**Kick-off: crop spraying drone**

Spraying contractors who treat small, steep or wet fields have asked us for an unmanned multi-rotor aircraft that sprays from a 30 litre tank. A tractor can't enter these fields, and knapsack crews are slow and exposed to the chemical. We will build 20,000 a year in our own works, which make metal and plastic components on their own tooling and assemble electronics. The parts must go together without hand fitting.

**Flight**
- Payload: 30 litres of water-based spray.
- Supply: 51.8 V packs, which our field chargers already serve. Hover at full load may draw 10 kW.
- At least 6 minutes of hover at full load on one pack.
- If one motor stops at full load, the aircraft must still come down level.
- Mass with battery and empty tank: 36.5 kg, for two people to lift.

**Spraying**
- At least 6 litres a minute at 4 bar, through the flat-fan nozzles that growers stock: size 110-01, 0.45 litres a minute each at 4 bar.
- A swath of at least 5 m from 2 m above the crop.

**Handling**
- Ready to fly, it stands within a 3.2 m square, the size of the landing mat.
- Folded, it is at most 750 mm wide, so that two lie side by side in a van.
- One person folds it and changes the battery without tools.

**Environment**
- Air of 0 to 45 °C, dust, pesticide mist and a daily wash with a hose. The battery is to reach IP54.

**Cost**
- Works cost of 4,500 dollars at most, without the battery.

Please come back with a layout, the load cases, a process for each family of parts, and an honest verdict on each line above.

# The design

**How many rotors fit on the mat**

Thirty litres on a 36.5 kg aircraft make 66.5 kg, or 652 N. The 3.2 m square and the stopped motor settle the number of rotors.

Four rotors could be almost 1.6 m across and would hover on less power, but with one stopped the other three can't hold the aircraft level. Eight rotors in a ring could be about 900 mm across. Their discs total 5.1 m², but six rotors at the same limit total as much, so two more arms, motors and controllers buy no disc area, only margin with a motor stopped.

I take six, each 965 mm across. Two stand on the centre line at 860 mm fore and aft, and four at 946 mm to the side and 505 mm fore and aft. Neighbouring axes are 1,010 mm apart, which leaves 45 mm between discs.

Each rotor carries 109 N in hover. Momentum theory gives 109 N × 7.9 m/s = 0.86 kW, or 1.24 kW at a figure of merit of 0.69. At 2,200 rpm that is 5.4 N m. A direct outrunner of 100 × 18 mm gives 6 N m continuously and 10 N m at peak, so no reducer is needed. Its shaft is 15 mm and runs in two 6002 bearings. Full thrust is 183 N a rotor.

The price aim decides the blades: moulded in filled nylon, not laid up in carbon. Their pull at full thrust, with creep and fatigue at eye and neck, must still be worked out. Each swings on a shoulder screw, so a pair can be parked along its arm.

**A frame round the tank**

The tank sits in the middle, so the balance hardly shifts as it empties. One casting round it would be about 780 mm long, with a hole where the load is. I use two die-cast A380 ends with 2.2 mm walls, joined by two 6063 box beams of 30 × 60 × 1.5 mm. Each beam is bonded and bolted over a cast spigot at both ends. A stamped 2 mm deck closes each end into a box, which takes the arms' moments; the castings' fatigue stress isn't reckoned yet.

The tank is blown in HDPE with 3 mm walls. It narrows below the beams to a sump, so the last of the liquid runs to the outlet.

**Arms that pass each other**

The side arms' stop faces lie only 522 mm apart fore and aft, but each rotor stands 750 mm out. On upright pins the folded arms would meet beside the tank. I lean the front pins by 12° and the rear pins by 18°, so the front arms fold back and up, and the rear arms forward and down. The end arms fold down on level pins.

Full thrust bends a side fold by 183 N × 0.75 m = 137 N m. A screwed collar would be cheap, but its pull depends on the hand and on the dust in its thread. I choose a cam lever that goes past centre and pulls on a screw set to 2.5 kN. Disc springs soften its loss: 0.1 mm of wear costs about 0.4 kN, so the pull needs checking in service.

- Across the pin, the latch resists 2.5 kN × 29 mm = 72 N m at the stop face's rim. The far hinge bush supplies the rest: 65 N m / 46 mm = about 1.4 kN, or 20 MPa on 10 × 7 mm.
- About the pin, lift tries to fold only the front arms: 137 × sin 12° = 28 N m, or 0.37 kN at the latch.

A hook holds the shut lever, and a Hall switch reports it. All six folds share one knuckle, root, lever and pin. That serves the price, as each needs only one set of tools.

The arms are 50 × 46 mm carbon tube. At the root's mouth the stress is 183 N × 698 mm / 3,480 mm³ = 37 MPa. Aluminium of that size would do, but weighs 1.1 kg more over six arms. Roots are bonded and riveted with stainless rivets.

At the outer end, two A380 half shells clamp the tube. The upper one carries the motor. The lower one is the controller's finned case, which stands in the rotor's wash and keeps the motor leads short.

**Sixteen nozzles**

Fourteen nozzles would give 6.3 litres a minute, but their seven pairs can't be shared evenly between two sides. I fit sixteen, as eight pairs with a solenoid valve each, for 7.2. Four pairs hang from the side arms, 265 mm inboard of the rotors. Four hang beside the end arms.

An impeller pump's flow would change whenever a pair is shut off. Two plunger pumps, one for each side, meter by the turn. Each has two 16 mm plungers with a 5 mm stroke, so 2.0 cm³ a turn. At 2,100 rpm and 85% filling, that is 3.6 litres a minute. At 4 bar a plunger pushes with 80 N at a 2.5 mm throw: 0.20 N m, against 0.23 rated. At the relief valve's 6 bar it needs 0.30 N m, against a peak of 0.34. Seal friction comes on top, so a start against pressure must be tried.

Pump bodies and manifolds are moulded in PA6-GF30. The plunger seals are FKM.

**Current and hoses**

The pack is 14 cells of 29 Ah. It lowers onto a blade connector in the tail. The power board there feeds three arms, and a heavy pair through the left beam feeds a second board in the nose, for the other three arms and the pumps. Signals use the right beam. Power leads run inside the arms with slack for the fold, while hoses are tied outside and loop past the hinges.

**Shapes that follow from 20,000 a year**

Castings and mouldings repay their dies at this volume, and ask for draft and even walls. I machine only their fits, holes and hinge flanks. Landing legs are bent 24 mm tube; a hard landing on one skid is a load case still to be calculated. Pins, shafts and plungers are turned, eccentrics and cam shoes sintered, beams extruded, and boards assembled in our works. Bearings, stators, magnet rings, valves and sensors are bought.

The frame is built first, then gear, knuckles and boards. Finished arms are pinned on, the tank goes in with its pumps attached, and decks, covers and propellers follow. For service, an arm comes off once the battery is out, its cover and deck are lifted, its leads unplugged at the board, its spray hoses freed and its hinge pin drawn. The pumps unplug under the tank.

**Verdicts**

The model that follows still lacks the changes named below; those to arms, rotors, motors, controllers, pack switch and valve supply hold up its release.

- 30 litres: met; the tank holds about 32 litres when full to the top.
- Mass: missed. My tally is about 40.1 kg, plus 1.5 kg of leads and hoses, against 36.5 kg. Take-off is then 71.6 kg, or 702 N, and full thrust is 1.56 times that. No cheap change sheds 5 kg, and the larger rotors and motors asked for below add some: may two people lift it with the pack out, at least 8.9 kg lighter?
- 51.8 V: met, by 14 cells of 3.7 V. Do the field chargers' plugs fit the pack's blade socket? 10 kW: missed on a hot day, by estimate. At 71.6 kg the shafts need about 8.3 kW, so 9.8 kW at 85% efficiency. Thin air at 45 °C adds 4%, and pumps and electronics about 0.2 kW, which makes 10.4 kW. Hover torque rises to 5.8 N m of 6, which is thin. The rotors must grow to 1,050 mm, for 10.2 × 965 / 1,050 + 0.2 = 9.6 kW; they fit the mat at 3.12 m, but need 9% more torque: 6.3 N m, past the motors' 6. The side arms must grow by about 100 mm, but the end arms by only 40 mm, as 70 mm would set them on the ground when folded. All changes together may add 2 kg before 10 kW is missed again. Figure of merit and efficiency are still guesses, so a larger rotor's draw must be measured first.
- 6 minutes: to be tested. 80% of 1,500 Wh at 10.4 kW gives 6.9 minutes.
- One motor stopped: missed, by estimate. With its opposite idling, four rotors carry 176 N each of 183, at about 8.7 N m of 10. That leaves only 4% of thrust for levelling. Control of heading is given up. The larger rotors raise the 8.7 N m to 9.5. The motors must grow, and so must their controllers and supply, as full thrust already takes its peak of 60 A; how much thrust gusts and 45 °C ask for must be worked out, then proved on a tether. On side arms of 0.85 m even 183 N bends a fold by 155 N m, not 137, so latch, bushes and spigots must be reckoned again.
- 6 litres a minute at 4 bar: 7.2 by calculation; the pumps' filling is to be tested.
- 5 m swath: to be tested. The fans' geometry gives about 7 m, before wind and wash.
- 3.2 m square: met, at about 2.86 × 2.69 m, or 3.12 × 2.85 m with the larger rotors.
- 750 mm folded: missed, at about 870 mm, because the parked blades must clear tank and hoses. Two then take 1,740 mm: does the buyer's van have that, or must the folds be laid out again? With longer side arms and larger rotors, the width and the arms' way past each other must be checked anew.
- No tools: met. The levers work by hand, and two turn buttons free the battery. At a friction of 0.15, a lever takes 2.5 kN × (0.15 × 16 mm + 0.35 mm) / 80 mm = 86 N to pass centre.
- 0 to 45 °C, dust, mist, washing and IP54: to be tested. Pods, avionics and battery have seals, but chip temperatures are still to be measured. The motors stand open and need sealed bearings and coated windings, which the model doesn't specify yet.
- 20,000 a year without hand fitting: to be tested. The processes suit that number, but each latch must still be set to its pull and each nozzle aimed; that needs a driver that measures pull, and a jig.
- Cost: not costed; the parts must be priced against 4,500 dollars before release. Shared folds, moulded blades and die castings serve it.

Two electrical weak spots remain. If the pack's switch opens in flight, every motor loses its supply and the aircraft falls. Nothing then absorbs the rotors' whole braking energy either, so the controllers' firmware must stop braking when their supply rises above 60 V; a full pack gives 58.8 V. And a dead short in a valve lead could pull down its controller's 12 V and stop that motor. Both go on the first test list. In flight a latch must hold the pack's switch shut, even at the pack's cost, and the valves need their own current-limited 12 V converter.

design.py (build123d, millimetres) builds the pieces and their assembly, and ends with product, the parts list, where each made piece names the folder of its shop programs. Part 1 of 5:

FILE: design.py
"""Six-rotor crop spraying drone with a 30 litre tank. x is to its right, y forward and z up."""

import math
from functools import cache

from build123d import *


def polar(radius, angle):
    return radius * math.cos(math.radians(angle)), radius * math.sin(math.radians(angle))


def circle_of(radius, count, first=0):
    return [polar(radius, first + 360 * k / count) for k in range(count)]


def four(x, y):
    return [(x, y), (-x, y), (-x, -y), (x, -y)]


def both_sides(half):
    """The right half of an outline or pattern, from rear to front, and its mirror image."""
    return [*half, *((-x, *rest) for x, *rest in reversed(half))]


def oblong(x0, x1, y0, y1, radius=0):
    return [(x1, y0, radius), (x1, y1, radius), (x0, y1, radius), (x0, y0, radius)]


def centred(width, length, radius=0, at=(0, 0)):
    return oblong(at[0] - width / 2, at[0] + width / 2, at[1] - length / 2, at[1] + length / 2, radius)


# Layout
ARM_Z = 600  # the arms' axes above the floor
SIDE_X, SIDE_Y, END_Y = 946, 505, 860  # rotor axes
SWEEP = 19  # of the side arms, from x
SIDE_ARM, END_ARM = 750, 437  # from the fold's stop face to the rotor's axis
TUBE_D, TUBE_WALL = 50, 2
DRAFT = 1.5
SHUT_OFF = 3  # lean of an open end or a window, where a die's halves shut on each other
CORNER_R, ROOT_R = 1.2, 0.8  # the mouldings' inside corners: between walls, and at thin ribs and screw seats
SIDES = (1, -1)
RIGHT, LEFT, AHEAD, BACK, UP, DOWN = (1, 0, 0), (-1, 0, 0), (0, 1, 0), (0, -1, 0), (0, 0, 1), (0, 0, -1)
CLEAR = {3: 3.4, 4: 4.5, 5: 5.5, 6: 6.6}  # clearance holes, ISO 273
PITCH = {3: 0.5, 4: 0.7, 5: 0.8, 6: 1, 8: 1.25, 12: 1.75}

# Hood and tail cover
COVER_WALL, COVER_DRAFT = 2.2, 3
RIM_Z, FLOOR_Z = 644, 556  # the frame's top and underside
HOOD = both_sides([(226, 170, 26), (226, 315, 200), (204, 388, 42)])
SPINE = both_sides([(40, 174, 14), (58, 380, 80), (52, 414, 20)])
HOOD_HEM, HOOD_EAVE, HOOD_TOP, HOOD_APEX_Y, SPINE_RISE = 596, 651, 708, 190, 9
CHEEK_X, CHEEK_Y = 64, 322  # the cheeks hang down between the arms
CROWN_ACROSS, CROWN_ALONG, HOOD_EDGE, SPINE_EDGE = 1000, 450, 18, 7  # radii
WINDOW_X, WINDOW_Y, WINDOW_W, WINDOW_L, WINDOW_Z = 78, 243, 58, 84, 685  # wells over the modules' heat sinks
WELL_WALL, WELL_LIP, FOAM_T, FOAM_GAP = 1.8, 4.5, 3, 2  # each well's lip presses a foam gasket onto its module
SKIRT = both_sides([(125.5, 190, 8), (125.5, 348, 8), (51, 348, 8), (34, 369, 6)])  # a wall under the hood seals the avionics to the deck
SKIRT_WALL, SKIRT_GASKET_W = 1.2, 5
ANTENNAS, ANTENNA_D = both_sides([(152, 222)]), 36
ANTENNA_STUD = 12  # its hole and nut pass the lead's SMA plug
HOOD_SCREWS = both_sides([(186, 200), (150, 335)])
TAIL = both_sides([(42, -371, 22), (90, -349, 40), (220, -345, 22), (220, -226, 14), (162, -226, 14), (162, -254, 4), (86, -254, 14), (56, -304, 8)])
TAIL_TOP, TAIL_EDGE = 674, 11
TAIL_SCREWS = both_sides([(100, -320), (188, -321)])

# Tank, 30 litres
TANK_WALL, TANK_Y = 3, 5
TANK = both_sides([(158, -160, 62), (224, -96, 62), (224, 96, 62), (158, 160, 62)])
TANK_TOP, TANK_EDGE = 756, 34
WAIST_X, WAIST_Y, WAIST_Z = 174, 146, 505  # between the beams
SUMP_X, SUMP_Y, SUMP_Z = 85, 56, 395
CAP_X, CAP_D, CAP_H, CAP_TOP, NECK_D = -160, 124, 26, 790, 100
NECK_PITCH, NECK_RIDGE, THREAD_FOOT, CAP_LUGS = 6, 2.5, -20, (60, 180, 300)  # both necks, from the top of their caps
OUTLET_D, OUTLET_H, OUTLET_CAP_D, CAP_GASKET_W, CAP_GASKET_T = 48, 26, 63.5, 6, 3
CAP_GASKET_STRETCH = 0.9  # it is stretched 2% over the cap's spigot
GAUGE_AT = (130, 25)
INSERT_D, INSERT_COLLAR = 9, 6  # closed inserts, welded into the wall
TANK_BOLT_Y, BOLT_Z, SUMP_INSERTS = 60, 628, four(44, 30)
RETURN_X, RETURN_Z = 60, 462  # unions for the relief valves' hoses

# Blades, 38 x 20 inch
BLADE_PIVOT, BLADE_L, BLADE_PITCH = 32.5, 450, 508
ROOT_W, ROOT_T, SHANK_L = 32, 10, 26
BLADE_ROWS = [  # from the pivot, chord, thickness, share of the pitch angle, share of the aerofoil, sweep
    (20, 29, 9, 0, 0, 0), (34, 31, 8.2, 0.03, 0.15, 0), (52, 43, 6.8, 0.25, 0.6, 0), (75, 62, 5.7, 0.55, 0.95, 0),
    (105, 76, 5.5, 0.77, 1, 0), (145, 78, 5.2, 0.88, 1, 0), (200, 72, 4.8, 0.92, 1, 0), (260, 63, 4.3, 0.93, 1, 0),
    (320, 54, 3.8, 0.93, 1, 0), (375, 45, 3.2, 0.93, 1, 1), (415, 36, 2.7, 0.93, 1, 4), (438, 27, 2.3, 0.93, 1, 9), (BLADE_L, 16, 2, 0.93, 1, 16)]
TRAILING_T, CAMBER = 1, 0.04
GROOVES, GROOVE_W, GROOVE_FLOORS = (0.25, 0.42, 0.58, 0.75), 1, (0.15, 0.1, -0.1, -1.3)  # they core the thick neck from below, and run out
CONING = 3  # the blades rise outward, so that their pull cancels the lift's bending at the neck, and the nose rotor clears the hood by 30

# Folds: z along the arm from the stop face, x along the pin, y toward the latch
ARMS, END_ARMS, SIDE_ARMS = (1, 2, 3, 4, 5, 6), (1, 4), (2, 3, 5, 6)
RISE, DIP = 12, 18  # slant of the side pins: the front arms fold back and up, the rear arms forward and down
FOLD_ROLL = {1: 0, 2: 90 + RISE, 3: DIP - 90, 4: 0, 5: 90 - DIP, 6: -90 - RISE}
KNUCKLE_L, KNUCKLE_FLANGE, KNUCKLE_BORE = 28, 5, 48
KNUCKLE_SCREWS, KNUCKLE_CORES, CORE_DEPTH = four(34.5, 18), both_sides([(23.8, -18)]), 16
PIN_D, PIN_Y, EYE_R = 10, -40, 11
FORK_IN, FORK_OUT = 21, 27.5  # the clevis's faces
BUSH_D, BUSH_L, BUSH_FLANGE = 12, 7, 1
LUG_OUT = FORK_IN - BUSH_FLANGE - 0.05
SOCKET_D, SOCKET_L, SOCKET_FLOOR, RIVET_Z = 58, 52, 4.5, 30
LATCH_Y, LATCH_Z, LATCH_SCREW, LATCH_SCREW_L = 37.5, -11, 6, 90  # the screw swings on a barrel nut, and is set to pull 2.5 kN
STACK_D, STACK_H = 12.5, 8.2  # disc springs under its head, squeezed by 0.6, keep that pull through wear and cold
CAM_R, CAM_THROW, CAM_PAST, LEVER_L, LEVER_W, LEVER_SLOT, TOE_Y = 10, 2, 10, 90, 27, 13.4, 54
BARREL_D, BARREL_L, PIVOT_FLAT, PIVOT_SEAT = 12, 20, 4, 13
SET_TIP_D, SET_TIP_L = 2.5, 1  # the nylon tip of the pivot's set screw
SEAT_X, SEAT_R, SEAT_DEPTH = 10.2, 11.5, 0.4  # the cam lies in the hollow of an oiled bronze shoe, which two ribs carry
SHOE_Y, SHOE_W, SHOE_L, SHOE_T, SHOE_TONGUE = 36, 26, 13, 3.5, (14.4, 1.5)
CAM_Z = SOCKET_L - SEAT_DEPTH + CAM_R + CAM_THROW * math.cos(math.radians(CAM_PAST))
KEEPER_Z, KEEPER_W, KEEPER_WALL, KEEPER_PAD = CAM_Z + TOE_Y, 14, 2, 27.2  # the shut lever's toe lies on the keeper, whose hook snaps over it
HOOK_X, HOOK_Y, HOOK_BARB, HOOK_OPEN = LEVER_W / 2 + 0.3, 46.9, 2.2, 7
SENSOR_X, SENSOR_D, SENSOR_L, SENSOR_HEAD, MAGNET_D = 9.4, 5, 9, 7.4, 4  # a Hall switch in the keeper sees the magnet in the toe only when the arm is out and the lever is shut
SIDE_FOLD, END_FOLD, GUSSET, BRIDGE_Y = 111, 92, 33, -57  # a folded side arm's gussets lie on the knuckle's bridge
SPLAY = {2: 6, 3: -13, 5: 13, 6: -6}
SEAL_T, SEAL_BORE, SEAL_SLIT, LOCK_LEAD_Y = 5, 9.5, 0.6, 14  # the seals are slit, go round the leads behind their plugs, and close as they are pressed in
FLANK_CUTTER, FLANK_START = 12, -50.7
LEVER_OPEN, LEVER_FREE, LINK_OPEN = 103, 82, 25

# Frame
FRAME_WALL, FRAME_DRAFT, BOSS_Z, RIB_Z, LUG_H = 2.2, 1.2, FLOOR_Z + 9, FLOOR_Z + 14, 7
BEAM_X, BEAM_W, BEAM_H, BEAM_WALL = 195, 30, 60, 1.5
FRONT_WALL_Y, REAR_WALL_Y, REAR_BAY_Y = 177, -212, -254
SPIGOT_L, SPIGOT_BOLTS, SPIGOT_BOLT_Z, SPIGOT_SCREW = 56, (11, 46), 632, 28
SPIGOT_WALL, SPIGOT_PLAY, SPIGOT_LEAD = 2.85, 0.3, (1, 6)  # epoxy fills the play, and carries 130 N m at 1.6 MPa
SLEEVE_D, SLEEVE_FLANGE = 8, 1.5  # keeps a screw from crushing the beam
BEAM_SLEEVE_L = 25  # it bears on the spigot's far wall, which the bolt clamps to the beam's
PAD_H, CABLE_WAY = 4.5, 46
FRONT_FRAME = both_sides([(214, FRONT_WALL_Y, 5), (220.5, 208.5, 8), (168.5, 359.5, 14), (46, 359.5, 4), (46, 390.5, 6)])
REAR_FRAME = both_sides([(46, -390.5, 6), (46, -332, 4), (208, -332, 8), (208, -316, 6), (187.9, -303.2, 4),
                         (219.3, REAR_WALL_Y, 6), (162, REAR_WALL_Y, 6), (162, REAR_BAY_Y, 4)])
DECK_T, DECK_HOLE = 2, 4.2  # a deck closes each casting into a box, which carries the arms' moments; its screws bear in close holes, and flange sealant closes the joint
FRONT_LUGS = both_sides([(40, FRONT_WALL_Y + 4), (169, FRONT_WALL_Y + 4), (110, 355.5)])
REAR_LUGS = both_sides([(62, -329), (160, -329), (166, -238)])
PAD_BOSS_IN, PAD_BOSS_OUT, PAD_BOSS_D = 12, 31, 7.8
DECK_Z = RIM_Z + DECK_T
DECK_EDGE = 0.3  # the rear deck's rim is broken, as the hand that changes the battery meets it
FRONT_BOARD_AT, FRONT_BOARD, FRONT_POSTS = (0, 258), (170, 110), four(78, 48)
REAR_BOARD_AT, REAR_BOARD, REAR_POSTS = (0, -290), (216, 58), four(62, 22)
BOARD_Z, BOARD_T, HEAVY_T = BOSS_Z + 25, 1.6, 2.5
CAMERA_Y, CAMERA_SCREWS = 372, both_sides([(33, 0)])
RADAR_Y, RADAR_FEET, METER_Y, METER_SCREWS = 290, four(62, 14), 203, both_sides([(28, 17)])
SPLITTER_AT, SPLITTER_SCREWS = (176, METER_Y), both_sides([(14, 17)])
LINK_ANTENNAS = both_sides([(128, 340)])
GROMMETS, DRAIN_Y = [(0, CAMERA_Y), (0, RADAR_Y), (62, 191)], 345
CAGE_SCREWS = both_sides([(90, -266), (176, -226)])

# Landing gear
LEG_D, LEG_WALL, LEG_BEND, LEG_X, LEG_Y, KNEE_Z = 24, 1.5, 72, 150, 294, 484
SKID_X, SKID_Y = 275, 468
FOOT_L, FOOT_FLANGE, FOOT_SCREWS, FOOT_BOLT = 44, 5, four(19, 19), 27
CROSSBAR_D, CROSSBAR_Z, CLAMP_WALL, CLAMP_GAP, PEG_UP = 20, 290, 3, 0.4, 18
SKID_PAD_D, SKID_PAD_WALL, SKID_PAD_L, SKID_PAD_Y = 30, 3.5, 90, 300
HELD_ARMS, HOLDER_W, HOLDER_WALL, SADDLE_T = (1, 4, 3, 5), 20, 4.5, 3  # cradles for the folded arms
FRONT_ARMS, FRONT_HOLD, FRONT_HOLDER_Z, FRONT_HOLDER_BOLTS = (6, 2), 345, 625, (8, -8)  # the front arms' cradles stand on the beams

# Motor pods: x outward along the arm, from the rotor's axis
POD = [(52, -65.5, 51), (52, 65.5, 51), (-92, 33, 8), (-92, -33, 8)]
POD_H, POD_WALL, POD_SPLIT, POD_LUG, POD_DECK = 31, 2, 0.6, 6.4, 4.5
POD_NECK, POD_END, TUBE_END, POD_PEG_X, POD_PEG_D = -90, -140, -93, -117, 5
POD_SCREWS = [(x, side * y) for x, y in ((41, 41), (-104, 33), (-130, 33)) for side in SIDES]
ESC_BOARD = [(-46, -35, 6), (12, -48, 30), (46, -33, 6), (46, 33, 6), (12, 48, 30), (-46, 35, 6)]
ESC_Z, ESC_SCREWS, ESC_PADS = -26.5, four(40, 27), [(9.5, 0), (35.5, 0)]
ESC_X, PHASE_X, VALVE_LEAD_X = -13, -46, -73
GASKET_T = 1.5

# Motors, 100 x 18, 77 rpm/V: z from the foot
FOOT_HOLES = circle_of(25, 4, 45)
SHAFT_D, BEARING_D, BEARING_W, BEARING_Z = 15, 32, 9, (6.5, 24)  # 6002
OUTER_SPACER_D, INNER_SPACER_D, SPACER_WALL, BEARING_GAP = 31, 20, 2, BEARING_Z[1] - BEARING_Z[0] - BEARING_W
BEARING_SEAT, SHAFT_SEAT = BEARING_D - 0.01, SHAFT_D + 0.005  # N7 and k5
HUB_TOP, BASE_PARTING = 35, 9
STATOR_D, STATOR_BORE, STATOR_Z, STATOR_H, SLOTS, POLES, AIR_GAP = 100, 70, 12, 18, 36, 42, 0.6
RING_D, RING_Z, RING_H = 108, 10, 22
BELL_D, BELL_HEM, BELL_UNDER, BELL_TOP, BELL_SEAT = 113, 26, 36.5, 39.5, 46
PILOT_D, PILOT_H, CLAMP_SCREWS = 18, 3.5, four(9, 14)
PLATE_T, FRICTION_T, BLADE_SWING = 4, 1.5, 100.4
BLADE_SHOULDER = 20  # shorter than what it clamps, so that the lock nut sets the blade's friction
SPACER_H = ROOT_T + 2 * FRICTION_T
CLAMP_PLATE = both_sides([(14, -22, 10), (48, -14, 14), (48, 14, 14), (14, 22, 10)])

# Sprayers
SPRAYER_IN, STEM_D, STEM_WALL, STEM_DROP = 265, 14, 1.2, 83  # inboard of the side rotors
YOKE_HALF, YOKE_DROP, YOKE_BEND, YOKE_SCREW, YOKE_FOOT = 85, 210, 42, 12, 12
NOZZLE_X, NOZZLE_Z, BAR_D, BAR_BORE, STEM_SEAT, STEM_DEPTH, STEM_BOLT, VALVE_Y = 38, -14, 15, 9, 6, 24, 12, 16
AIMED_STUD, SEAL_NUT_H, STUD_OUT = 13, 4, 5  # nozzles and valves are aimed within a turn, then locked and sealed by a nut
STEM_SOCKET_D, YOKE_SLEEVE_D = 19.5, 6
FAN_SKEW = 10  # the fans spread across the flight path, turned so far that neighbours pass each other

# Plunger pumps, 16 x 5, 2 cm3 a turn: z along the shaft, x along the plungers
PLUNGER_D, PLUNGER_L, THROW, CRANK_D, CRANK_W = 16, 28, 2.5, 28, 7  # the plungers ride on a 6902 bearing
CRANKCASE_D, CRANKCASE_HALF, PUMP_WALL, PUMP_SHAFT_D, SPRING_D, SPRING_WIRE = 48, 16, 3.5, 6, 11, 1.2
CRANK_FIT, CRANK_SEAT = 0.012, SHAFT_D + 0.01  # the eccentric's interference on the shaft, and its m5 seat for the bearing
CIRCLIP_GROOVE, CIRCLIP_T = 5.7, 0.7  # DIN 471
SEAL_X, SEAL_W, BARREL_X, CHAMBER_D, PLUG_L = 32, 4, 70, 22.5, 9
PORT_X, PORT_Y, CHECK_D, CHECK_L, GALLERY_Y, TIE_Z = 46, 25, 12, 18, 42, 19.5
PUMP_LUGS, PUMP_MOTOR_SCREWS = four(21, 27), circle_of(12.5, 4, 45)
BRACKET_T, BRACKET_HALF, BRACKET_W, BRACKET_DROP, PUMP_DROP, BUFFER_H = 2, 64, 80, 94, 58, 12
BRACKET_Z = SUMP_Z - INSERT_COLLAR - BUFFER_H

# Battery, 14 cells, 51.8 V, 29 Ah
BATTERY_Y, BATTERY_WALL = -206, 2.5
BATTERY_LID = both_sides([(52, -300, 12), (82, -251, 6), (158, -251, 14), (158, -161, 14)])
BATTERY_CASE = centred(312, 86, 11, (0, BATTERY_Y))
BATTERY_FOOT, BATTERY_LIP, BATTERY_TOP = 440, 650, 714
BATTERY_EDGE, BATTERY_GROOVE = 4, 7
BATTERY_SCREW_L, BATTERY_BOSS_D, BATTERY_BOSS_H = 16, 8.4, 14  # one length of screw serves lid and handle
BEAD_INSET, BEAD_W, BEAD_DEPTH, HANDLE_SEAL_T = 1, 1, 0.8, 1.5  # IP54: a bead of silicone under the lid's rim, and sealing washers in the grip's floor
BATTERY_SCREWS = both_sides([(153.5, BATTERY_Y - 22), (153.5, BATTERY_Y + 22)])
GRIP_Y, GRIP_L, GRIP_W, GRIP_Z = -214, 150, 72, 684
HANDLE_X, HANDLE_Y, HANDLE_DROP = 58, -203, 36  # 37 behind the bar and 36 under it take a gloved hand
CELL_W, CELL_T, CELL_H, CELLS = 136, 10, 194, 14
CELL_TAPE_T, CARRIER_W = 1, 66  # foam tape bonds the cells to the case's floor, which grows more than they do
CELL_FOOT = BATTERY_FOOT + BATTERY_WALL + CELL_TAPE_T
BMS_Z, BMS_SCREWS, CELL_POSTS = 668, both_sides([(44, -268)]), both_sides([(100, -186)])
BMS_BOARD = both_sides([(42, -290, 4), (68, -243, 4), (110, -243, 4), (110, -176, 4)])
TAB_X, TAB_Y, TAB_W, TAB_T = 72, -236, 30, 2
SINK_L, SINK_Y, SINK_REACH, SINK_FIN, SINK_TOP, SINK_SCREWS = 180, -165, 57, 7, 680, both_sides([(70, -180)])  # cools the main switch
PLUG_Y, PLUG_W, PLUG_T, BLADE_X = -276, 76, 20, 18  # blade connector
GUIDE_X, GUIDE_D, GUIDE_H, PLUG_FLOAT, PLUG_COLLAR = 32.5, 5, 20, 2, 7  # its pins find the socket first, and the power board follows on rubber mounts
CATCH_Y, CATCH_L, CATCH_FOOT, CATCH_HUB, CAGE_WALL, CAGE_FLANGE = -184, 33, 6, 5.5, 2.5, 3.5

# Avionics
DECK = both_sides([(215, FRONT_WALL_Y - 2, 10), (222, 208.5, 8), (170, 361.5, 14), (47, 361.5, 6), (47, 392, 6)])
REAR_DECK = both_sides([(47, -392, 6), (47, -335, 6), (208, -335, 8), (208, -316, 6), (189.5, -303.5, 4),
                        (221, REAR_WALL_Y, 6), (160, REAR_WALL_Y, 6), (160, REAR_BAY_Y + 2, 8)])
RADIO_WINDOW, LEAD_WINDOW, LEAD_WINDOWS_AT = centred(30, 96, 8, (0, 246)), (80, 28, 8), both_sides([(80, 329)])
EDGING_T, EDGING_LIP, RADIO_EDGING_Y = 0.8, 2, 256  # edging keeps the leads off these windows' cut edges
DECK_WINDOWS = [RADIO_WINDOW, *(centred(*LEAD_WINDOW, at) for at in LEAD_WINDOWS_AT),
                *(centred(56, 60, 8, (side * WINDOW_X, WINDOW_Y)) for side in SIDES)]
PLUG_WINDOW, DECK_GROMMET = centred(PLUG_W + 2 * PLUG_FLOAT, PLUG_T + 2 * PLUG_FLOAT, 4, (0, PLUG_Y)), (150, 292)
DAMPER_H = 7  # silicone mounts keep the rotors' shaking from the modules
MODULE_Z, MODULE_BOARD, MODULE_SCREWS = DECK_Z + DAMPER_H, (84, 112), four(37, 30)
MODULE_SHIFT, MODULE_ROOF, MODULE_FINS = 10, WINDOW_Z - FOAM_GAP - MODULE_Z - BOARD_T, 15  # the board stands out in front of its cover, for the sockets
MODULE_RIM, MODULE_WALL = centred(WINDOW_W + 6, WINDOW_L + 4, 7), 1.8
MODULE_EARS = [centred(MODULE_BOARD[0] - 1, 9, 4, (0, y)) for _, y in MODULE_SCREWS[1:3]]
UP_RADAR_Y, UP_RADAR_Z, UP_RADAR_SCREWS = 346, RIM_Z + 6, both_sides([(29, 0)])
RADIO_AT, RADIO_SCREWS = (0, 225), both_sides([(24, 0)])
RADAR_D, RADAR_H, RADAR_DROP, RADAR_SCREWS = 110, 125, 34, four(20, 14)
HAT_WEB, HAT_FOOT, HAT_W = 48, 72, 46
CLINCH_D, STANDOFF_D = 5.4, 4.2

# The boards' heavy plated holes (x, y, width, length), plus first
SUPPLY_HOLES, PHASE_HOLES = [(-40, y, 3.4, 3.4) for y in (5, -5)], [(22.5, y, 3, 3) for y in (16, 0, -16)]
REAR_TRUNK_HOLES, FRONT_TRUNK_HOLES = [(-64, y, 11, 3) for y in (9, -9)], [(-52, y, 11, 3) for y in (-28, -46)]
TAB_HOLES = [(side * TAB_X, TAB_Y, TAB_W + 2, TAB_T + 0.4) for side in SIDES]
SOCKET_HOLES = [(side * BLADE_X, PLUG_Y, 18, 3) for side in SIDES]
PLUG_HOLES = [(x, y - REAR_BOARD_AT[1], *size) for x, y, *size in SOCKET_HOLES]

# Bought parts
CAP_HEAD = {3: (5.5, 3, 2.5), 4: (7, 4, 3), 5: (8.5, 5, 4), 6: (10, 6, 5)}  # ISO 4762: across, high, socket
BUTTON_HEAD = {3: (5.7, 1.65, 2), 4: (7.6, 2.2, 2.5), 5: (9.5, 2.75, 3), 6: (10.5, 3.3, 4)}  # ISO 7380
PAN_HEAD = {2.9: (5.5, 2.4), 4.2: (8, 3.5)}
LOCK_NUT = {4: (7, 3.2, 5), 5: (8, 4.4, 6.2), 6: (10, 5.2, 7), 8: (13, 6.8, 9.2)}  # flats, hexagon, high
VALVE_BODY, VALVE_COIL, VALVE_INLET, UNION_L = 22, 28, 11, 16
PUMP_MOTOR_D, PUMP_MOTOR_H = 58, 28
SUCTION_D, BRANCH_D, TAIL_PITCH, FITTING_HEX, MOUNT_H = 12, 8, 19, 5, 4  # hoses and what holds them
METER_H, SPLITTER_H, PORT_Z = 40, 22, -14
METER_PORTS = [((12, 0, -METER_H), DOWN, 30), ((-12, 0, -METER_H), DOWN, 30), ((36, 0, PORT_Z), RIGHT, 28), ((-36, 0, PORT_Z), LEFT, 28)]
SPLITTER_PORTS = [((20, 0, PORT_Z), RIGHT, 8), ((-20, 0, PORT_Z), LEFT, 8), ((10, -10, PORT_Z), BACK, 8),
                  ((-10, -10, PORT_Z), BACK, 8), ((0, 10, PORT_Z), AHEAD, 8)]
RADIO_JACKS, RADIO_SOCKETS, JACK_X, JACK_Z, JACK_L = [(0, -15), (0, 15)], {6: 5, 3: -8}, 22, 12, 8
CAMERA_H, RADIO_SIZE, UP_RADAR_SIZE = 44, (60, 56, 26), (46, 30, 14)
RTK_H, WHIP_L, STUD_L, GAUGE_D, GAUGE_H, GAUGE_L = 88, 110, 10, 40, 18, 285
PLUG_Z, PLUG_BLADE_H = DECK_Z + 0.5, 16
TERMINAL_W, TERMINAL_H, LUG_T, RELIEF_L, CAMERA_WELL = 12, 14, 2.5, 28, 9

# Wiring
CAN_PAIR, SCREENED = ["CANH", "CANL"], "{} screened cable"
COLOURS = {"VBAT": "red", "+36V": "orange", "+12V": "red", "+3V3": "red", "GND": "black", "CANH": "yellow", "CANL": "green",
           "U": "black", "V": "blue", "W": "brown", "VALVE": "blue"}
JACKET_D = {"2x0.08": 2.2, "3x0.08": 2.4, "4x0.08": 2.6, "5x0.08": 3, "6x0.08": 3.1, "3x0.34": 3.2, "4x0.34": 3.5}  # thin-walled FEP cables


def outline(corners, inset=0.0, z=0.0):
    """A face through corners (x, y, radius), anticlockwise, with every side moved inward by inset."""
    points = [Vector(x, y, z) for x, y, _ in corners]
    arcs = []
    for k, point in enumerate(points):
        before, after = (point - points[k - 1]).normalized(), (points[(k + 1) % len(points)] - point).normalized()
        turn = math.atan2(before.cross(after).Z, before.dot(after))
        inward = Vector(0, 0, 1).cross(before + after).normalized()
        point += inward * (inset / math.cos(turn / 2))
        radius = corners[k][2] and max(corners[k][2] - math.copysign(1, turn) * inset, 0.5)
        leg = radius * abs(math.tan(turn / 2))
        arcs.append((point - before * leg, point + inward * math.copysign(radius / math.cos(turn / 2) - radius, turn), point + after * leg))
    edges = []
    for k, arc in enumerate(arcs):
        edges.append(Edge.make_line(arcs[k - 1][2], arc[0]))
        if corners[k][2]:
            edges.append(Edge.make_three_point_arc(*arc))
    return Face(Wire(edges))


def strip(a, b, width):
    """The outline of a rib from a to b."""
    side = (Vector(b) - Vector(a)).normalized().cross(Vector(0, 0, width / 2))
    return [(p.X, p.Y, 0) for p in (Vector(a) + side, Vector(b) + side, Vector(b) - side, Vector(a) - side)]


def drafted(corners, z0, z1, draft=DRAFT, inset=0.0):
    """An outline drawn from z0, where it is widest, to z1."""
    lean = abs(z1 - z0) * math.tan(math.radians(draft))
    return Solid.make_loft([outline(corners, inset, z0).outer_wire(), outline(corners, inset + lean, z1).outer_wire()], ruled=True)


def posts(places, d, z0, z1, draft=DRAFT):
    """Round bosses or core pins, d across at z0 and narrowing toward z1."""
    height, lean = abs(z1 - z0), abs(z1 - z0) * math.tan(math.radians(draft))
    planes = [Plane((x, y, z0), x_dir=(1, 0, 0), z_dir=(0, 0, z1 - z0)) for x, y in places]
    return [Solid.make_cone(d / 2, d / 2 - lean, height, plane) if draft else Solid.make_cylinder(d / 2, height, plane) for plane in planes]


def rod(d, start, end):
    way = Vector(end) - Vector(start)
    return Solid.make_cylinder(d / 2, way.length, Plane(start, z_dir=way))


def turned(profile):
    """A half section (radius, z) or (radius, z, fillet), revolved about z."""
    section = outline([(*corner, 0)[:3] for corner in profile])
    return Solid.revolve(section.moved(Plane.XZ.location), 360, Axis.Z)


def slab(corners, plane, half):
    """An outline on a plane, extruded by half to each side."""
    return Solid.extrude(outline(corners, z=-half), (0, 0, 2 * half)).moved(plane.location)


def hole(at, along, d, depth, **more):
    """A hole that is drilled in a jig."""
    return {"at": [round(v, 3) for v in Vector(at)], "along": [round(v, 5) for v in Vector(along)], "d": d, "depth": depth, **more}


def tapped(at, along, size, length, pitch=None):
    pitch = pitch or PITCH[size]
    return hole(at, along, round(size - pitch, 1), length + 3 * pitch, tap=size, tap_depth=length, pitch=pitch)


def drills(holes):
    """What drill, tap and reamer take away, the drill's point included."""
    tools = []
    for h in holes:
        r, depth = h.get("ream", h["d"]) / 2, h["depth"]
        mouth = [(h["tap"] / 2, 0), (h["tap"] / 2, h["tap_depth"]), (r, h["tap_depth"])] if "tap" in h else [(r, 0)]
        if "countersink" in h:
            mouth = [(h["countersink"] / 2, 0), (r, h["countersink"] / 2 - r)]
        tools.append(turned([(0, 0), *mouth, (r, depth), (0, depth + 0.6 * r)]).moved(Plane(h["at"], z_dir=h["along"]).location))
    return tools


def top_edges(part):
    return part.faces().sort_by(Axis.Z)[-1].outer_wire().edges()


def bottom_edges(part):
    return part.faces().sort_by(Axis.Z)[0].outer_wire().edges()


def edges_at(part, z):
    return part.edges().filter_by(lambda edge: abs((edge @ 0).Z - z) + abs((edge @ 0.5).Z - z) + abs((edge @ 1).Z - z) < 0.01)


def dished(well, radius):
    """A well or core, rounded at the rim of its floor."""
    return well.fillet(radius, bottom_edges(well))


def spot(place, *point):
    """A point of a placed piece, in the product's frame."""
    return [round(v, 3) for v in (place * Pos(*point)).position]


def way(place, *direction):
    return [round(v, 6) for v in (place * Pos(*direction)).position - place.position]


def rotor_place(arm):
    """On the arm's axis under its rotor, x outward. Arm 1 is the nose's; the numbers run anticlockwise."""
    x, y, heading = {1: (0, END_Y, 90), 2: (-SIDE_X, SIDE_Y, 180 - SWEEP), 3: (-SIDE_X, -SIDE_Y, 180 + SWEEP),
                     4: (0, -END_Y, 270), 5: (SIDE_X, -SIDE_Y, -SWEEP), 6: (SIDE_X, SIDE_Y, SWEEP)}[arm]
    return Pos(x, y, ARM_Z) * Rot(0, 0, heading)


def root_place(arm):
    """On the arm's axis at the fold's stop face, x outward and z up."""
    return rotor_place(arm) * Pos(-(END_ARM if arm in END_ARMS else SIDE_ARM), 0, 0)


def fold_place(arm):
    """The same point with z outward, x along the hinge pin and y toward the latch."""
    return root_place(arm) * Rot(FOLD_ROLL[arm], 0, 0) * Plane.YZ.location


def crowned(corners, rise, edge, inset):
    """A drafted outline under the hood's crown, with a rounded shoulder."""
    with BuildPart() as body:
        add(drafted(corners, HOOD_HEM, HOOD_TOP + 20, COVER_DRAFT, inset))
        with BuildSketch(Plane.YZ):
            with Locations((HOOD_APEX_Y, HOOD_TOP + rise - CROWN_ALONG)):
                add(Face(Wire.make_circle(CROWN_ALONG - inset)), rotation=-90)
        axis = Axis((0, 0, HOOD_TOP + rise - CROWN_ACROSS), (0, 1, 0))
        add(revolve(axis=axis, revolution_arc=60, mode=Mode.PRIVATE).rotate(axis, -30), mode=Mode.INTERSECT)
        fillet(body.faces().filter_by(GeomType.TORUS).edges(), edge - inset)
    return body.part


@cache
def hood_form(inset):
    """The hood as a solid, or what lies inset beneath its skin."""
    with BuildPart() as form:
        add(crowned(HOOD, 0, HOOD_EDGE, inset))
        add(crowned(SPINE, SPINE_RISE, SPINE_EDGE, inset))
        fillet(form.edges(Select.NEW), CORNER_R + inset)
    return form.part


def hood_arches():
    """What lies under the eave, where arms and frame come out."""
    return [drafted(oblong(-300, 300, 100, CHEEK_Y), HOOD_HEM, HOOD_EAVE, 10), drafted(oblong(-CHEEK_X - 10, CHEEK_X + 10, 200, 500), HOOD_HEM, HOOD_EAVE, 10)]


def hood_wells(wall):
    """The wells for heat sinks, antennas and screws, grown by their wall."""
    top = HOOD_TOP + 20
    floored = [*(drafted(centred(WINDOW_W, WINDOW_L, 5, (side * WINDOW_X, WINDOW_Y)), WINDOW_Z + WELL_WALL - wall, top, -DRAFT, -wall) for side in SIDES),
               *posts(HOOD_SCREWS, 10 + 2 * wall, DECK_Z + WELL_WALL - wall, top, -DRAFT)]
    return [*(dished(well, ROOT_R + wall) for well in floored), *posts(ANTENNAS, ANTENNA_D + 1 + 2 * wall, WINDOW_Z, top, -DRAFT)]


def well_opening(at=(0, 0)):
    return centred(WINDOW_W - 2 * WELL_LIP, WINDOW_L - 2 * WELL_LIP, 2, at)


def make_hood():
    outer, inner = (drafted(SKIRT, DECK_Z + FOAM_GAP, HOOD_TOP + 20, -side * 0.5, -side * SKIRT_WALL / 2) for side in SIDES)
    with BuildPart() as hood:
        add(hood_form(0))
        add([hood_form(COVER_WALL), *hood_arches()], mode=Mode.SUBTRACT)
        for walls in ([outer - inner], hood_wells(WELL_WALL)):
            add([solid for wall in walls for solid in (wall & hood_form(COVER_WALL / 2)).solids()])
            fillet(hood.edges(Select.NEW), ROOT_R)
        add([*hood_wells(0), *posts(HOOD_SCREWS, CLEAR[4], DECK_Z, DECK_Z + 3, 0)], mode=Mode.SUBTRACT)
        add([drafted(well_opening((side * WINDOW_X, WINDOW_Y)), WINDOW_Z, WINDOW_Z + WELL_WALL, 0) for side in SIDES], mode=Mode.SUBTRACT)
    return hood.part


def make_hood_gasket():
    with BuildPart() as gasket:
        with BuildSketch():
            add(outline(SKIRT, -SKIRT_GASKET_W / 2))
            add(outline(SKIRT, SKIRT_GASKET_W / 2), mode=Mode.SUBTRACT)
        extrude(amount=FOAM_T)
    return gasket.part


def make_well_gasket():
    return plate(centred(WINDOW_W, WINDOW_L - 1, 4), FOAM_T, [], [well_opening()])


def make_plug_gasket():
    return plate(centred(PLUG_W + 2 * PLUG_COLLAR, PLUG_T + 2 * PLUG_COLLAR, 8), FOAM_T, [], [centred(PLUG_W, PLUG_T, 3)])


@cache
def tail_form(inset):
    with BuildPart() as form:
        add(drafted(TAIL, DECK_Z, TAIL_TOP - inset, COVER_DRAFT, inset))
        fillet(top_edges(form), TAIL_EDGE - inset)
        wells = posts(TAIL_SCREWS, 10 + 2 * inset, DECK_Z + COVER_WALL - inset, TAIL_TOP + 1, -DRAFT)  # for the screws
        add(wells if inset else [dished(well, ROOT_R) for well in wells], mode=Mode.SUBTRACT)
    return form.part


def make_tail_cover():
    with BuildPart() as cover:
        add(tail_form(0))
        add(tail_form(COVER_WALL), mode=Mode.SUBTRACT)
        fillet(cover.faces().filter_by(Axis.Z).sort_by(Axis.Z)[-2].inner_wires().edges(), CORNER_R)
        add([*posts(TAIL_SCREWS, CLEAR[4], DECK_Z, DECK_Z + 8, 0), *tail_arches()], mode=Mode.SUBTRACT)
    return cover.part


def tail_arches():
    """Room for the heads of the deck's screws."""
    return posts(REAR_LUGS, 12, DECK_Z, DECK_Z + 3, COVER_DRAFT)


@cache
def tank_form(inset):
    """The tank about its own middle plane, where its mould parts."""
    waist, sump = centred(2 * WAIST_X, 2 * WAIST_Y, 62), centred(2 * SUMP_X, 2 * SUMP_Y, 40)
    with BuildPart() as shoulder:
        add(drafted(TANK, RIM_Z + inset, TANK_TOP - inset, COVER_DRAFT, inset))
        fillet(top_edges(shoulder), TANK_EDGE - inset)
        fillet(bottom_edges(shoulder), 7 - inset)
    with BuildPart() as form:
        loft([outline(sump, 0.45 * inset, SUMP_Z + inset), outline(waist, inset, WAIST_Z + inset / 3), outline(waist, inset, RIM_Z + 20)], ruled=True)
        fillet(edges_at(form, WAIST_Z + inset / 3), 45 - inset)
        fillet(bottom_edges(form), 20 - inset)
        add(shoulder.part)
        fillet(form.faces().filter_by(Axis.Z).sort_by(Axis.Z)[1].inner_wires()[0].edges(), 4 + inset)
        add(posts([(CAP_X, 0)], NECK_D - 2 * inset, RIM_Z + 40, CAP_TOP - 5, 0))
        add(posts([(0, 0)], OUTLET_D - 2 * inset, SUMP_Z + 10, SUMP_Z - OUTLET_H, 0))
        fillet(edges_at(form, SUMP_Z + inset).sort_by_distance((0, 0, SUMP_Z))[0], 2 + inset)
        neck = form.faces().filter_by(GeomType.CYLINDER).sort_by_distance((CAP_X, 0, CAP_TOP))[0]
        fillet([edge for edge in neck.edges() if (edge @ 0).Z < TANK_TOP + 1 > (edge @ 1).Z], 1 + 0.7 * inset)
    return form.part


def cap_places():
    """The filler cap and the outlet cap on the tank."""
    return Pos(CAP_X, 0, CAP_TOP), Pos(0, 0, SUMP_Z - OUTLET_H - 5) * Rot(180, 0, 0)


def neck_thread(d):
    """Two turns of a neck's ridge, in its cap's frame."""
    r = d / 2
    section = outline([(r - 0.8, -1.8, 0), (r + NECK_RIDGE, -1, 0), (r + NECK_RIDGE, 1, 0), (r - 0.8, 1.8, 0)]).moved(Plane.XZ.location)
    half_turn = Solid.sweep(section, Edge.make_helix(NECK_PITCH, NECK_PITCH / 2, r), is_frenet=True)
    return [half_turn.moved(Pos(0, 0, THREAD_FOOT + k * NECK_PITCH / 2) * Rot(0, 0, 180 * k)) for k in range(4)]


@cache
def tank_outside():
    with BuildPart() as outside:
        add(tank_form(0))
        for d, cap in zip((NECK_D, OUTLET_D), cap_places()):
            add([ridge.moved(cap) for ridge in neck_thread(d)])
    return outside.part


def tank_inserts():
    """Each insert's place on the wall, z outward."""
    return [*(Plane((x, y, BOLT_Z), z_dir=(x, 0, 0)) for x, y in four(WAIST_X, TANK_BOLT_Y)),
            *(Plane((x, y, SUMP_Z), z_dir=(0, 0, -1)) for x, y in SUMP_INSERTS)]


def tank_returns():
    """Each return union's place on the sump's rear slope, z outward."""
    run, rise = WAIST_Y - SUMP_Y, WAIST_Z - SUMP_Z
    return [Plane((side * RETURN_X, -SUMP_Y - run * (RETURN_Z - SUMP_Z) / rise, RETURN_Z), z_dir=(0, -rise, -run)) for side in SIDES]


def tank_holes():
    return [hole((*GAUGE_AT, TANK_TOP), DOWN, 24, 6), *(hole(wall.origin, -wall.z_dir, INSERT_D, 6) for wall in tank_inserts() + tank_returns())]


def make_tank():
    with BuildPart() as tank:
        add(tank_outside())
        add(tank_form(TANK_WALL), mode=Mode.SUBTRACT)
        add(drills(tank_holes()), mode=Mode.SUBTRACT)
    return tank.part


def blade_point(row, u, skin):
    """A point of a blade's section: u from the leading edge (0) to the trailing edge (1); skin 1 above, -1 below, 0 on the mean line."""
    x, chord, thick, twist, foil, sweep = row
    angle = twist * math.atan(BLADE_PITCH / (2 * math.pi * (x + BLADE_PIVOT)))
    ahead = chord * (0.5 - 0.15 * foil - u)
    oval, wing = math.sqrt(u * (1 - u)), 1.3 * math.sqrt(u) * (1 - u)
    half = (thick - TRAILING_T * 0.6) * (foil * wing + (1 - foil) * oval * 1.02 * (1 - u**6)) + TRAILING_T / 2 * math.sqrt(u)
    rise = (x - BLADE_ROWS[0][0]) * math.tan(math.radians(CONING))
    return Vector(x, ahead * math.cos(angle) - sweep, rise + ahead * math.sin(angle) + CAMBER * foil * chord * (4 * u * (1 - u) - 0.7) + skin * half)


def blade_section(row):
    steps = range(-10, 11)
    points = [blade_point(row, (k / 10) ** 2, (k > 0) - (k < 0)) for k in steps]
    return Face(Wire([Edge.make_spline(points, parameters=list(steps)), Edge.make_line(points[-1], points[0])]))


def neck_groove(u):
    half, depth = GROOVE_W / 2, 8
    mouth = half + depth * math.tan(math.radians(3))
    floors = [blade_point(row, u, skin) for row, skin in zip(BLADE_ROWS, GROOVE_FLOORS)]
    floors[0] += (floors[1] - floors[0]) / 2
    return Solid.make_loft([Wire.make_polygon([floor + corner for corner in ((0, -half, 0), (0, half, 0), (-0.5, mouth, -depth), (-0.5, -mouth, -depth))])
                            for floor in floors], ruled=True)


@cache
def make_blade_ccw():
    eye = [(SHANK_L, -ROOT_W / 2, 1), (SHANK_L, ROOT_W / 2, 1), (-ROOT_W / 2, ROOT_W / 2, 15.5), (-ROOT_W / 2, -ROOT_W / 2, 15.5)]
    with BuildPart() as blade:
        loft([blade_section(row) for row in BLADE_ROWS])
        for side in SIDES:
            add(drafted(eye, 0, side * ROOT_T / 2, 3))
        for side in SIDES:  # the root is cored from both faces, round a hub and its ribs
            floor, face = side * 1.75, side * ROOT_T / 2
            add(drafted(eye, face, floor, 3, 3.2), mode=Mode.SUBTRACT)
            add([*posts([(0, 0)], 15, floor, face, 3),
                 *(drafted(strip((0, 0), end, 2.6), floor, face, 3) for end in [*circle_of(14, 3, 60), (SHANK_L - 2, 0)])])
        add([neck_groove(u) for u in GROOVES], mode=Mode.SUBTRACT)
        Cylinder(4.1, ROOT_T, mode=Mode.SUBTRACT)
    return blade.part


def make_blade_cw():
    with BuildPart() as blade:
        mirror(make_blade_ccw(), Plane.XZ)
    return blade.part


def flank_cuts(x, y_end, z0, z1):
    """The passes of the end mill along both sides of a fork, with its middle at x and -x."""
    r = FLANK_CUTTER / 2
    return [drafted(oblong(side * x - r, side * x + r, FLANK_START - r, y_end + r, r - 0.01), z0, z1, 0) for side in SIDES]


@cache
def knuckle_casting():
    back, top = -KNUCKLE_L, KNUCKLE_FLANGE - KNUCKLE_L
    flange = both_sides([(27, BRIDGE_Y - 5, 5), (40.5, -23, 8), (40.5, 23, 8), (12, 50, 6)])
    ear = [(-8, top - 1, 0), (-9, 0, 0), (PIN_Y + EYE_R, 0, 0), (PIN_Y + EYE_R - 0.3, EYE_R, 10.5),
           (PIN_Y - EYE_R + 0.3, EYE_R, 10.5), (PIN_Y - EYE_R - 0.7, top - 1, 0)]
    normal_y, normal_z = polar(1, 180 - GUSSET + SIDE_FOLD)
    gusset_face = Plane((0, PIN_Y + EYE_R * normal_y, EYE_R * normal_z), z_dir=(0, normal_y, normal_z))
    across, out = polar(1, LINK_OPEN)
    slot_end = LATCH_Y + (LATCH_SCREW / 2 - LATCH_Z * out) / across
    with BuildPart() as knuckle:
        add(drafted(flange, back, top, 3))
        add(drafted(oblong(-16, 16, BRIDGE_Y + 3, -33, 4), top, back, 5), mode=Mode.SUBTRACT)
        add(drafted(oblong(-21, 21, BRIDGE_Y - 3.5, BRIDGE_Y, 1), -6, top, -2).split(gusset_face))
        add([drafted(centred(7, 11, 1, (side * 20.5, BRIDGE_Y + 3)), top, -EYE_R - 3, 2) for side in SIDES])  # ties the bridge to the ears
        add(posts([(0, 0)], SOCKET_D + 1, top, 0))
        add(drafted(oblong(-10.5, 10.5, 24, 49.5, 3), top, 0))  # box for the barrel nut
        for side in SIDES:
            add(slab(ear, Plane.YZ, 40) & drafted(centred(8.3, 120, 0, (side * (FORK_IN + FORK_OUT) / 2, 0)), back, EYE_R + 1, 1))
        add([*posts([(0, 0)], KNUCKLE_BORE + 1, 0, back, 2), drafted(oblong(-3.9, 3.9, LATCH_Y - 8, slot_end, 1.5), 0, back, 2)], mode=Mode.SUBTRACT)
        add(posts(KNUCKLE_CORES, 4.6, back, back + CORE_DEPTH, 2.5), mode=Mode.SUBTRACT)
    return knuckle.part

def knuckle_holes():
    return [hole((FORK_OUT, PIN_Y, 0), (-1, 0, 0), 9.8, 2 * FORK_OUT + 2, ream=PIN_D),
            hole((11, LATCH_Y, LATCH_Z), (-1, 0, 0), BARREL_D + 0.1, 23),
            *(hole((x, y, -KNUCKLE_L), (0, 0, 1), CLEAR[5], KNUCKLE_FLANGE + 1) for x, y in KNUCKLE_SCREWS)]


def make_knuckle():
    with BuildPart() as knuckle:
        add(knuckle_casting())
        for x in (FORK_IN - FLANK_CUTTER / 2, FORK_OUT + FLANK_CUTTER / 2):
            add(flank_cuts(x, PIN_Y + EYE_R - 1, -EYE_R - 2, EYE_R + 1), mode=Mode.SUBTRACT)
        add(drills(knuckle_holes()), mode=Mode.SUBTRACT)
    return knuckle.part


@cache
def arm_root_casting():
    (touch_y, touch_z), (run_y, run_z) = polar(EYE_R, 180 - GUSSET), polar(53, 90 - GUSSET)
    gusset = [(PIN_Y, 0, 0), (-16, 0, 0), (PIN_Y + touch_y + run_y, touch_z + run_z, 0), (PIN_Y + touch_y, touch_z, 0)]
    lug = slab(gusset, Plane.YZ, 40) + rod(2 * EYE_R, (-40, PIN_Y, 0), (40, PIN_Y, 0))
    with BuildPart() as root:
        add(posts([(0, 0)], SOCKET_D, 0, SOCKET_L, 1))
        for side in SIDES:
            band = centred(7.6, 120, 0, (side * (LUG_OUT - 3.1), 0))
            add(lug & (drafted(band, 0, SOCKET_L) + drafted(band, 0, -EYE_R - 1)))
            add(drafted(centred(7.6, 26, 1.5, (side * SEAT_X, 33)), 0, SOCKET_L, 1.2))  # the cam's shoe lies in a notch of these two ribs
        add(drafted(centred(2 * SHOE_W, SHOE_L + 0.1, 0, (0, SHOE_Y)), SOCKET_L - SHOE_T, SOCKET_L, -3), mode=Mode.SUBTRACT)
        add(posts([(0, 0)], TUBE_D - 0.5, SOCKET_L, SOCKET_FLOOR), mode=Mode.SUBTRACT)
        add(drafted(oblong(-17, 17, -20, 13, 14), SOCKET_FLOOR, 0, 5), mode=Mode.SUBTRACT)  # way for the leads
    return root.part


def arm_root_holes():
    return [hole((LUG_OUT, PIN_Y, 0), (-1, 0, 0), 11.8, 2 * LUG_OUT + 2, ream=BUSH_D),
            *(hole((side * SOCKET_D / 2, 0, RIVET_Z), (-side, 0, 0), 4.1, 6) for side in SIDES)]


def make_arm_root():
    bore = TUBE_D / 2 + 0.1
    with BuildPart() as root:
        add(arm_root_casting())
        add(flank_cuts(LUG_OUT + FLANK_CUTTER / 2, PIN_Y + EYE_R + 1, -EYE_R - 1, EYE_R + 12), mode=Mode.SUBTRACT)
        add(turned([(0, SOCKET_FLOOR), (bore, SOCKET_FLOOR), (bore, SOCKET_L - 0.5), (bore + 0.5, SOCKET_L), (0, SOCKET_L)]), mode=Mode.SUBTRACT)
        add(drills(arm_root_holes()), mode=Mode.SUBTRACT)
    return root.part


def shoe_blank(z0, z1):
    """The shoe's outline, forked round the latch screw."""
    return block(SHOE_W, SHOE_L, z0, z1, 1, (0, SHOE_Y)) - block(LATCH_SCREW + 1, 20, z0, z1, 3, (0, LATCH_Y + 6.5))


def shoe_hollow():
    return rod(2 * SEAT_R, *((side * SHOE_W, LATCH_Y, SEAT_R - SEAT_DEPTH) for side in SIDES))


def make_cam_shoe():
    """z = 0 is its top; a tongue below keeps it between the ribs."""
    width, depth = SHOE_TONGUE
    with BuildPart() as shoe:
        add(shoe_blank(-SHOE_T - depth, 0))
        add([shoe_hollow(), *(block(SHOE_W, 2 * SHOE_L, -SHOE_T - depth, -SHOE_T, 0, (side * (SHOE_W + width) / 2, SHOE_Y)) for side in SIDES)],
            mode=Mode.SUBTRACT)
    return shoe.part


def lever_cores():
    """A channel, through which screw and hexagon key pass under the shut lever, and the room for the disc springs."""
    half = LEVER_W / 2 - 2.4
    return [drafted(oblong(-half, half, 10.5, LEVER_L + 10, 1.5), -16, 5.7, SHUT_OFF), drafted(oblong(-LEVER_SLOT / 2, LEVER_SLOT / 2, 2, 14), 0, 6.8, SHUT_OFF)]


@cache
def latch_lever_casting():
    """About its pivot: x along the pivot, y along the arm, z away from the tube."""
    cam_y, cam_z = polar(CAM_THROW, 180 - CAM_PAST)
    sole = KEEPER_PAD - LATCH_Y
    toe = [(TOE_Y - 8, -3, 4), (TOE_Y - 5, sole, 0), (TOE_Y + 5, sole, 0), (TOE_Y + 8, -3, 4)]
    side_view = [(cam_y, cam_z - CAM_R, 0), (24, -3, 20), *toe, (LEVER_L - 8, -3, 0), (LEVER_L, cam_z, 0), (LEVER_L - 1, 8, 2), (cam_y, cam_z + CAM_R, 0)]
    plan = centred(LEVER_W, 2 * LEVER_L + 4)
    with BuildPart() as lever:
        add([slab(side_view, Plane.YZ, LEVER_W), rod(2 * CAM_R, (-LEVER_W, cam_y, cam_z), (LEVER_W, cam_y, cam_z))])
        add(drafted(plan, cam_z, 16, 2) + drafted(plan, cam_z, -16, 2), mode=Mode.INTERSECT)
        for end in (16, -16):  # slot for the screw, whose shank stops the open lever
            add(drafted(oblong(-LEVER_SLOT / 2, LEVER_SLOT / 2, -20, 5 if end > 0 else 12, 1.5), cam_z, end, -3), mode=Mode.SUBTRACT)
        add(lever_cores(), mode=Mode.SUBTRACT)
        add(posts([(SENSOR_X, TOE_Y)], MAGNET_D + 2.8, sole, 6, -DRAFT))  # boss for the magnet
    return lever.part


def latch_lever_holes():
    return [hole((LEVER_W / 2, 0, 0), LEFT, BARREL_D + 0.1, LEVER_W + 2), hole((SENSOR_X, TOE_Y, KEEPER_PAD - LATCH_Y), UP, MAGNET_D + 0.1, 3.2)]


@cache
def lever_keeper_moulding():
    """A ring for the tube, with a pad for the lever's toe and a hook that a thumb bends aside."""
    back = HOOK_X + KEEPER_WALL
    hook = [(-HOOK_X - 1, 19, 0), (back, 19, 0), (back, HOOK_Y + 9, 0.9), (HOOK_X, HOOK_Y + 9, 0.9), (HOOK_X, HOOK_Y + 5.5, 0), (HOOK_X - HOOK_BARB, HOOK_Y + 0.8, 0),
            (HOOK_X - HOOK_BARB, HOOK_Y, 0), (HOOK_X, HOOK_Y, 0), (HOOK_X, KEEPER_PAD, 0.5), (-HOOK_X - 1, KEEPER_PAD, 1)]
    with BuildPart() as keeper:
        for z in (KEEPER_W / 2, -KEEPER_W / 2):
            add([*posts([(0, 0)], TUBE_D + 2 * KEEPER_WALL, 0, z, 0.6), drafted(hook, 0, z, 0.6)])
        for z in (KEEPER_W / 2, -KEEPER_W / 2):
            add(posts([(0, 0)], TUBE_D + 0.1, 0, z, -0.6), mode=Mode.SUBTRACT)
    return keeper.part


def sensor_hole(z, **more):
    """Through keeper and tube; the sensor pins the one to the other."""
    return hole((-SENSOR_X, KEEPER_PAD, z), BACK, SENSOR_D + 0.1, SENSOR_L, **more)


def lever_keeper_holes():
    return [sensor_hole(0, countersink=SENSOR_HEAD + 0.6)]


def make_lever_keeper():
    return machined(lever_keeper_moulding(), lever_keeper_holes())


def make_latch_lever():
    with BuildPart() as lever:
        add(latch_lever_casting())
        add(drills(latch_lever_holes()), mode=Mode.SUBTRACT)
    return lever.part


def hinge_pin_profile(thread_d=8):
    """z = 0 is under the head. The shank runs in the bushes with an H8/f7 fit."""
    r, shank, tip = PIN_D / 2 - 0.02, 0.3 - 2 * FORK_OUT, -2 * FORK_OUT - 14
    return [(0, tip), (thread_d / 2 - 0.6, tip), (thread_d / 2, tip + 1), (thread_d / 2, shank),
            (r - 0.4, shank), (r, shank + 0.8), (r, 0), (8, 0), (8, 5), (7, 6), (0, 6)]


def hex_socket(across_flats, top, depth):
    return drafted([(*corner, 0) for corner in circle_of(across_flats / math.sqrt(3), 6)], top, top - depth, 0)


def make_hinge_pin():
    with BuildPart() as pin:
        add(turned(hinge_pin_profile()))
        add(hex_socket(5, 6, 3.5), mode=Mode.SUBTRACT)
    return pin.part


def barrel_nut_holes():
    return [tapped((0, BARREL_D / 2, 0), (0, -1, 0), 6, BARREL_D + 2)]


def make_barrel_nut():
    return machined(rod(BARREL_D, (-BARREL_L / 2, 0, 0), (BARREL_L / 2, 0, 0)), barrel_nut_holes())


def lever_pivot_holes():
    """A nylon-tipped set screw in its end drags on the latch screw: the open lever stays up, and the pivot still slides as the disc springs work."""
    return [tapped((LEVER_W / 2, 0, 0), LEFT, 4, LEVER_W / 2 - 2), hole((0, 0, PIVOT_FLAT), DOWN, LATCH_SCREW + 0.1, BARREL_D)]


def make_lever_pivot():
    with BuildPart() as pivot:
        Cylinder(BARREL_D / 2, LEVER_W, rotation=(0, 90, 0))
        with Locations((0, 0, PIVOT_FLAT + 2)):  # seat of the disc springs
            Box(PIVOT_SEAT, BARREL_D, 4, mode=Mode.SUBTRACT)
        add(drills(lever_pivot_holes()), mode=Mode.SUBTRACT)
    return pivot.part


def slit_seal(d, holes):
    with BuildPart() as seal:
        with BuildSketch():
            Circle(d / 2)
            Rectangle(SEAL_SLIT, d, align=(Align.CENTER, Align.MIN), mode=Mode.SUBTRACT)
            for y, bore in holes:
                with Locations((0, y)):
                    Circle(bore / 2, mode=Mode.SUBTRACT)
        extrude(amount=SEAL_T)
    return seal.part


def make_knuckle_seal():
    return slit_seal(KNUCKLE_BORE + 0.6, [(0, SEAL_BORE)])


def make_tube_seal():
    return slit_seal(TUBE_D - 2 * TUBE_WALL + 1.8, [(0, SEAL_BORE), (LOCK_LEAD_Y, JACKET_D["3x0.08"] - 0.2)])


def scalloped(corners, lugs, z0, z1, draft, inset, d=11, edge=3.1):
    """A drafted body with a groove down its side under each screw lug."""
    with BuildPart() as form:
        add(drafted(corners, z0, z1 + math.copysign(inset, z0 - z1), draft, inset))
        fillet(bottom_edges(form) if z1 < z0 else top_edges(form), edge - inset)
        add(posts(lugs, d + 2 * inset, z0, z1, -draft), mode=Mode.SUBTRACT)
    return form.part


def shifted(pattern, at):
    return [(x + at[0], y + at[1]) for x, y in pattern]
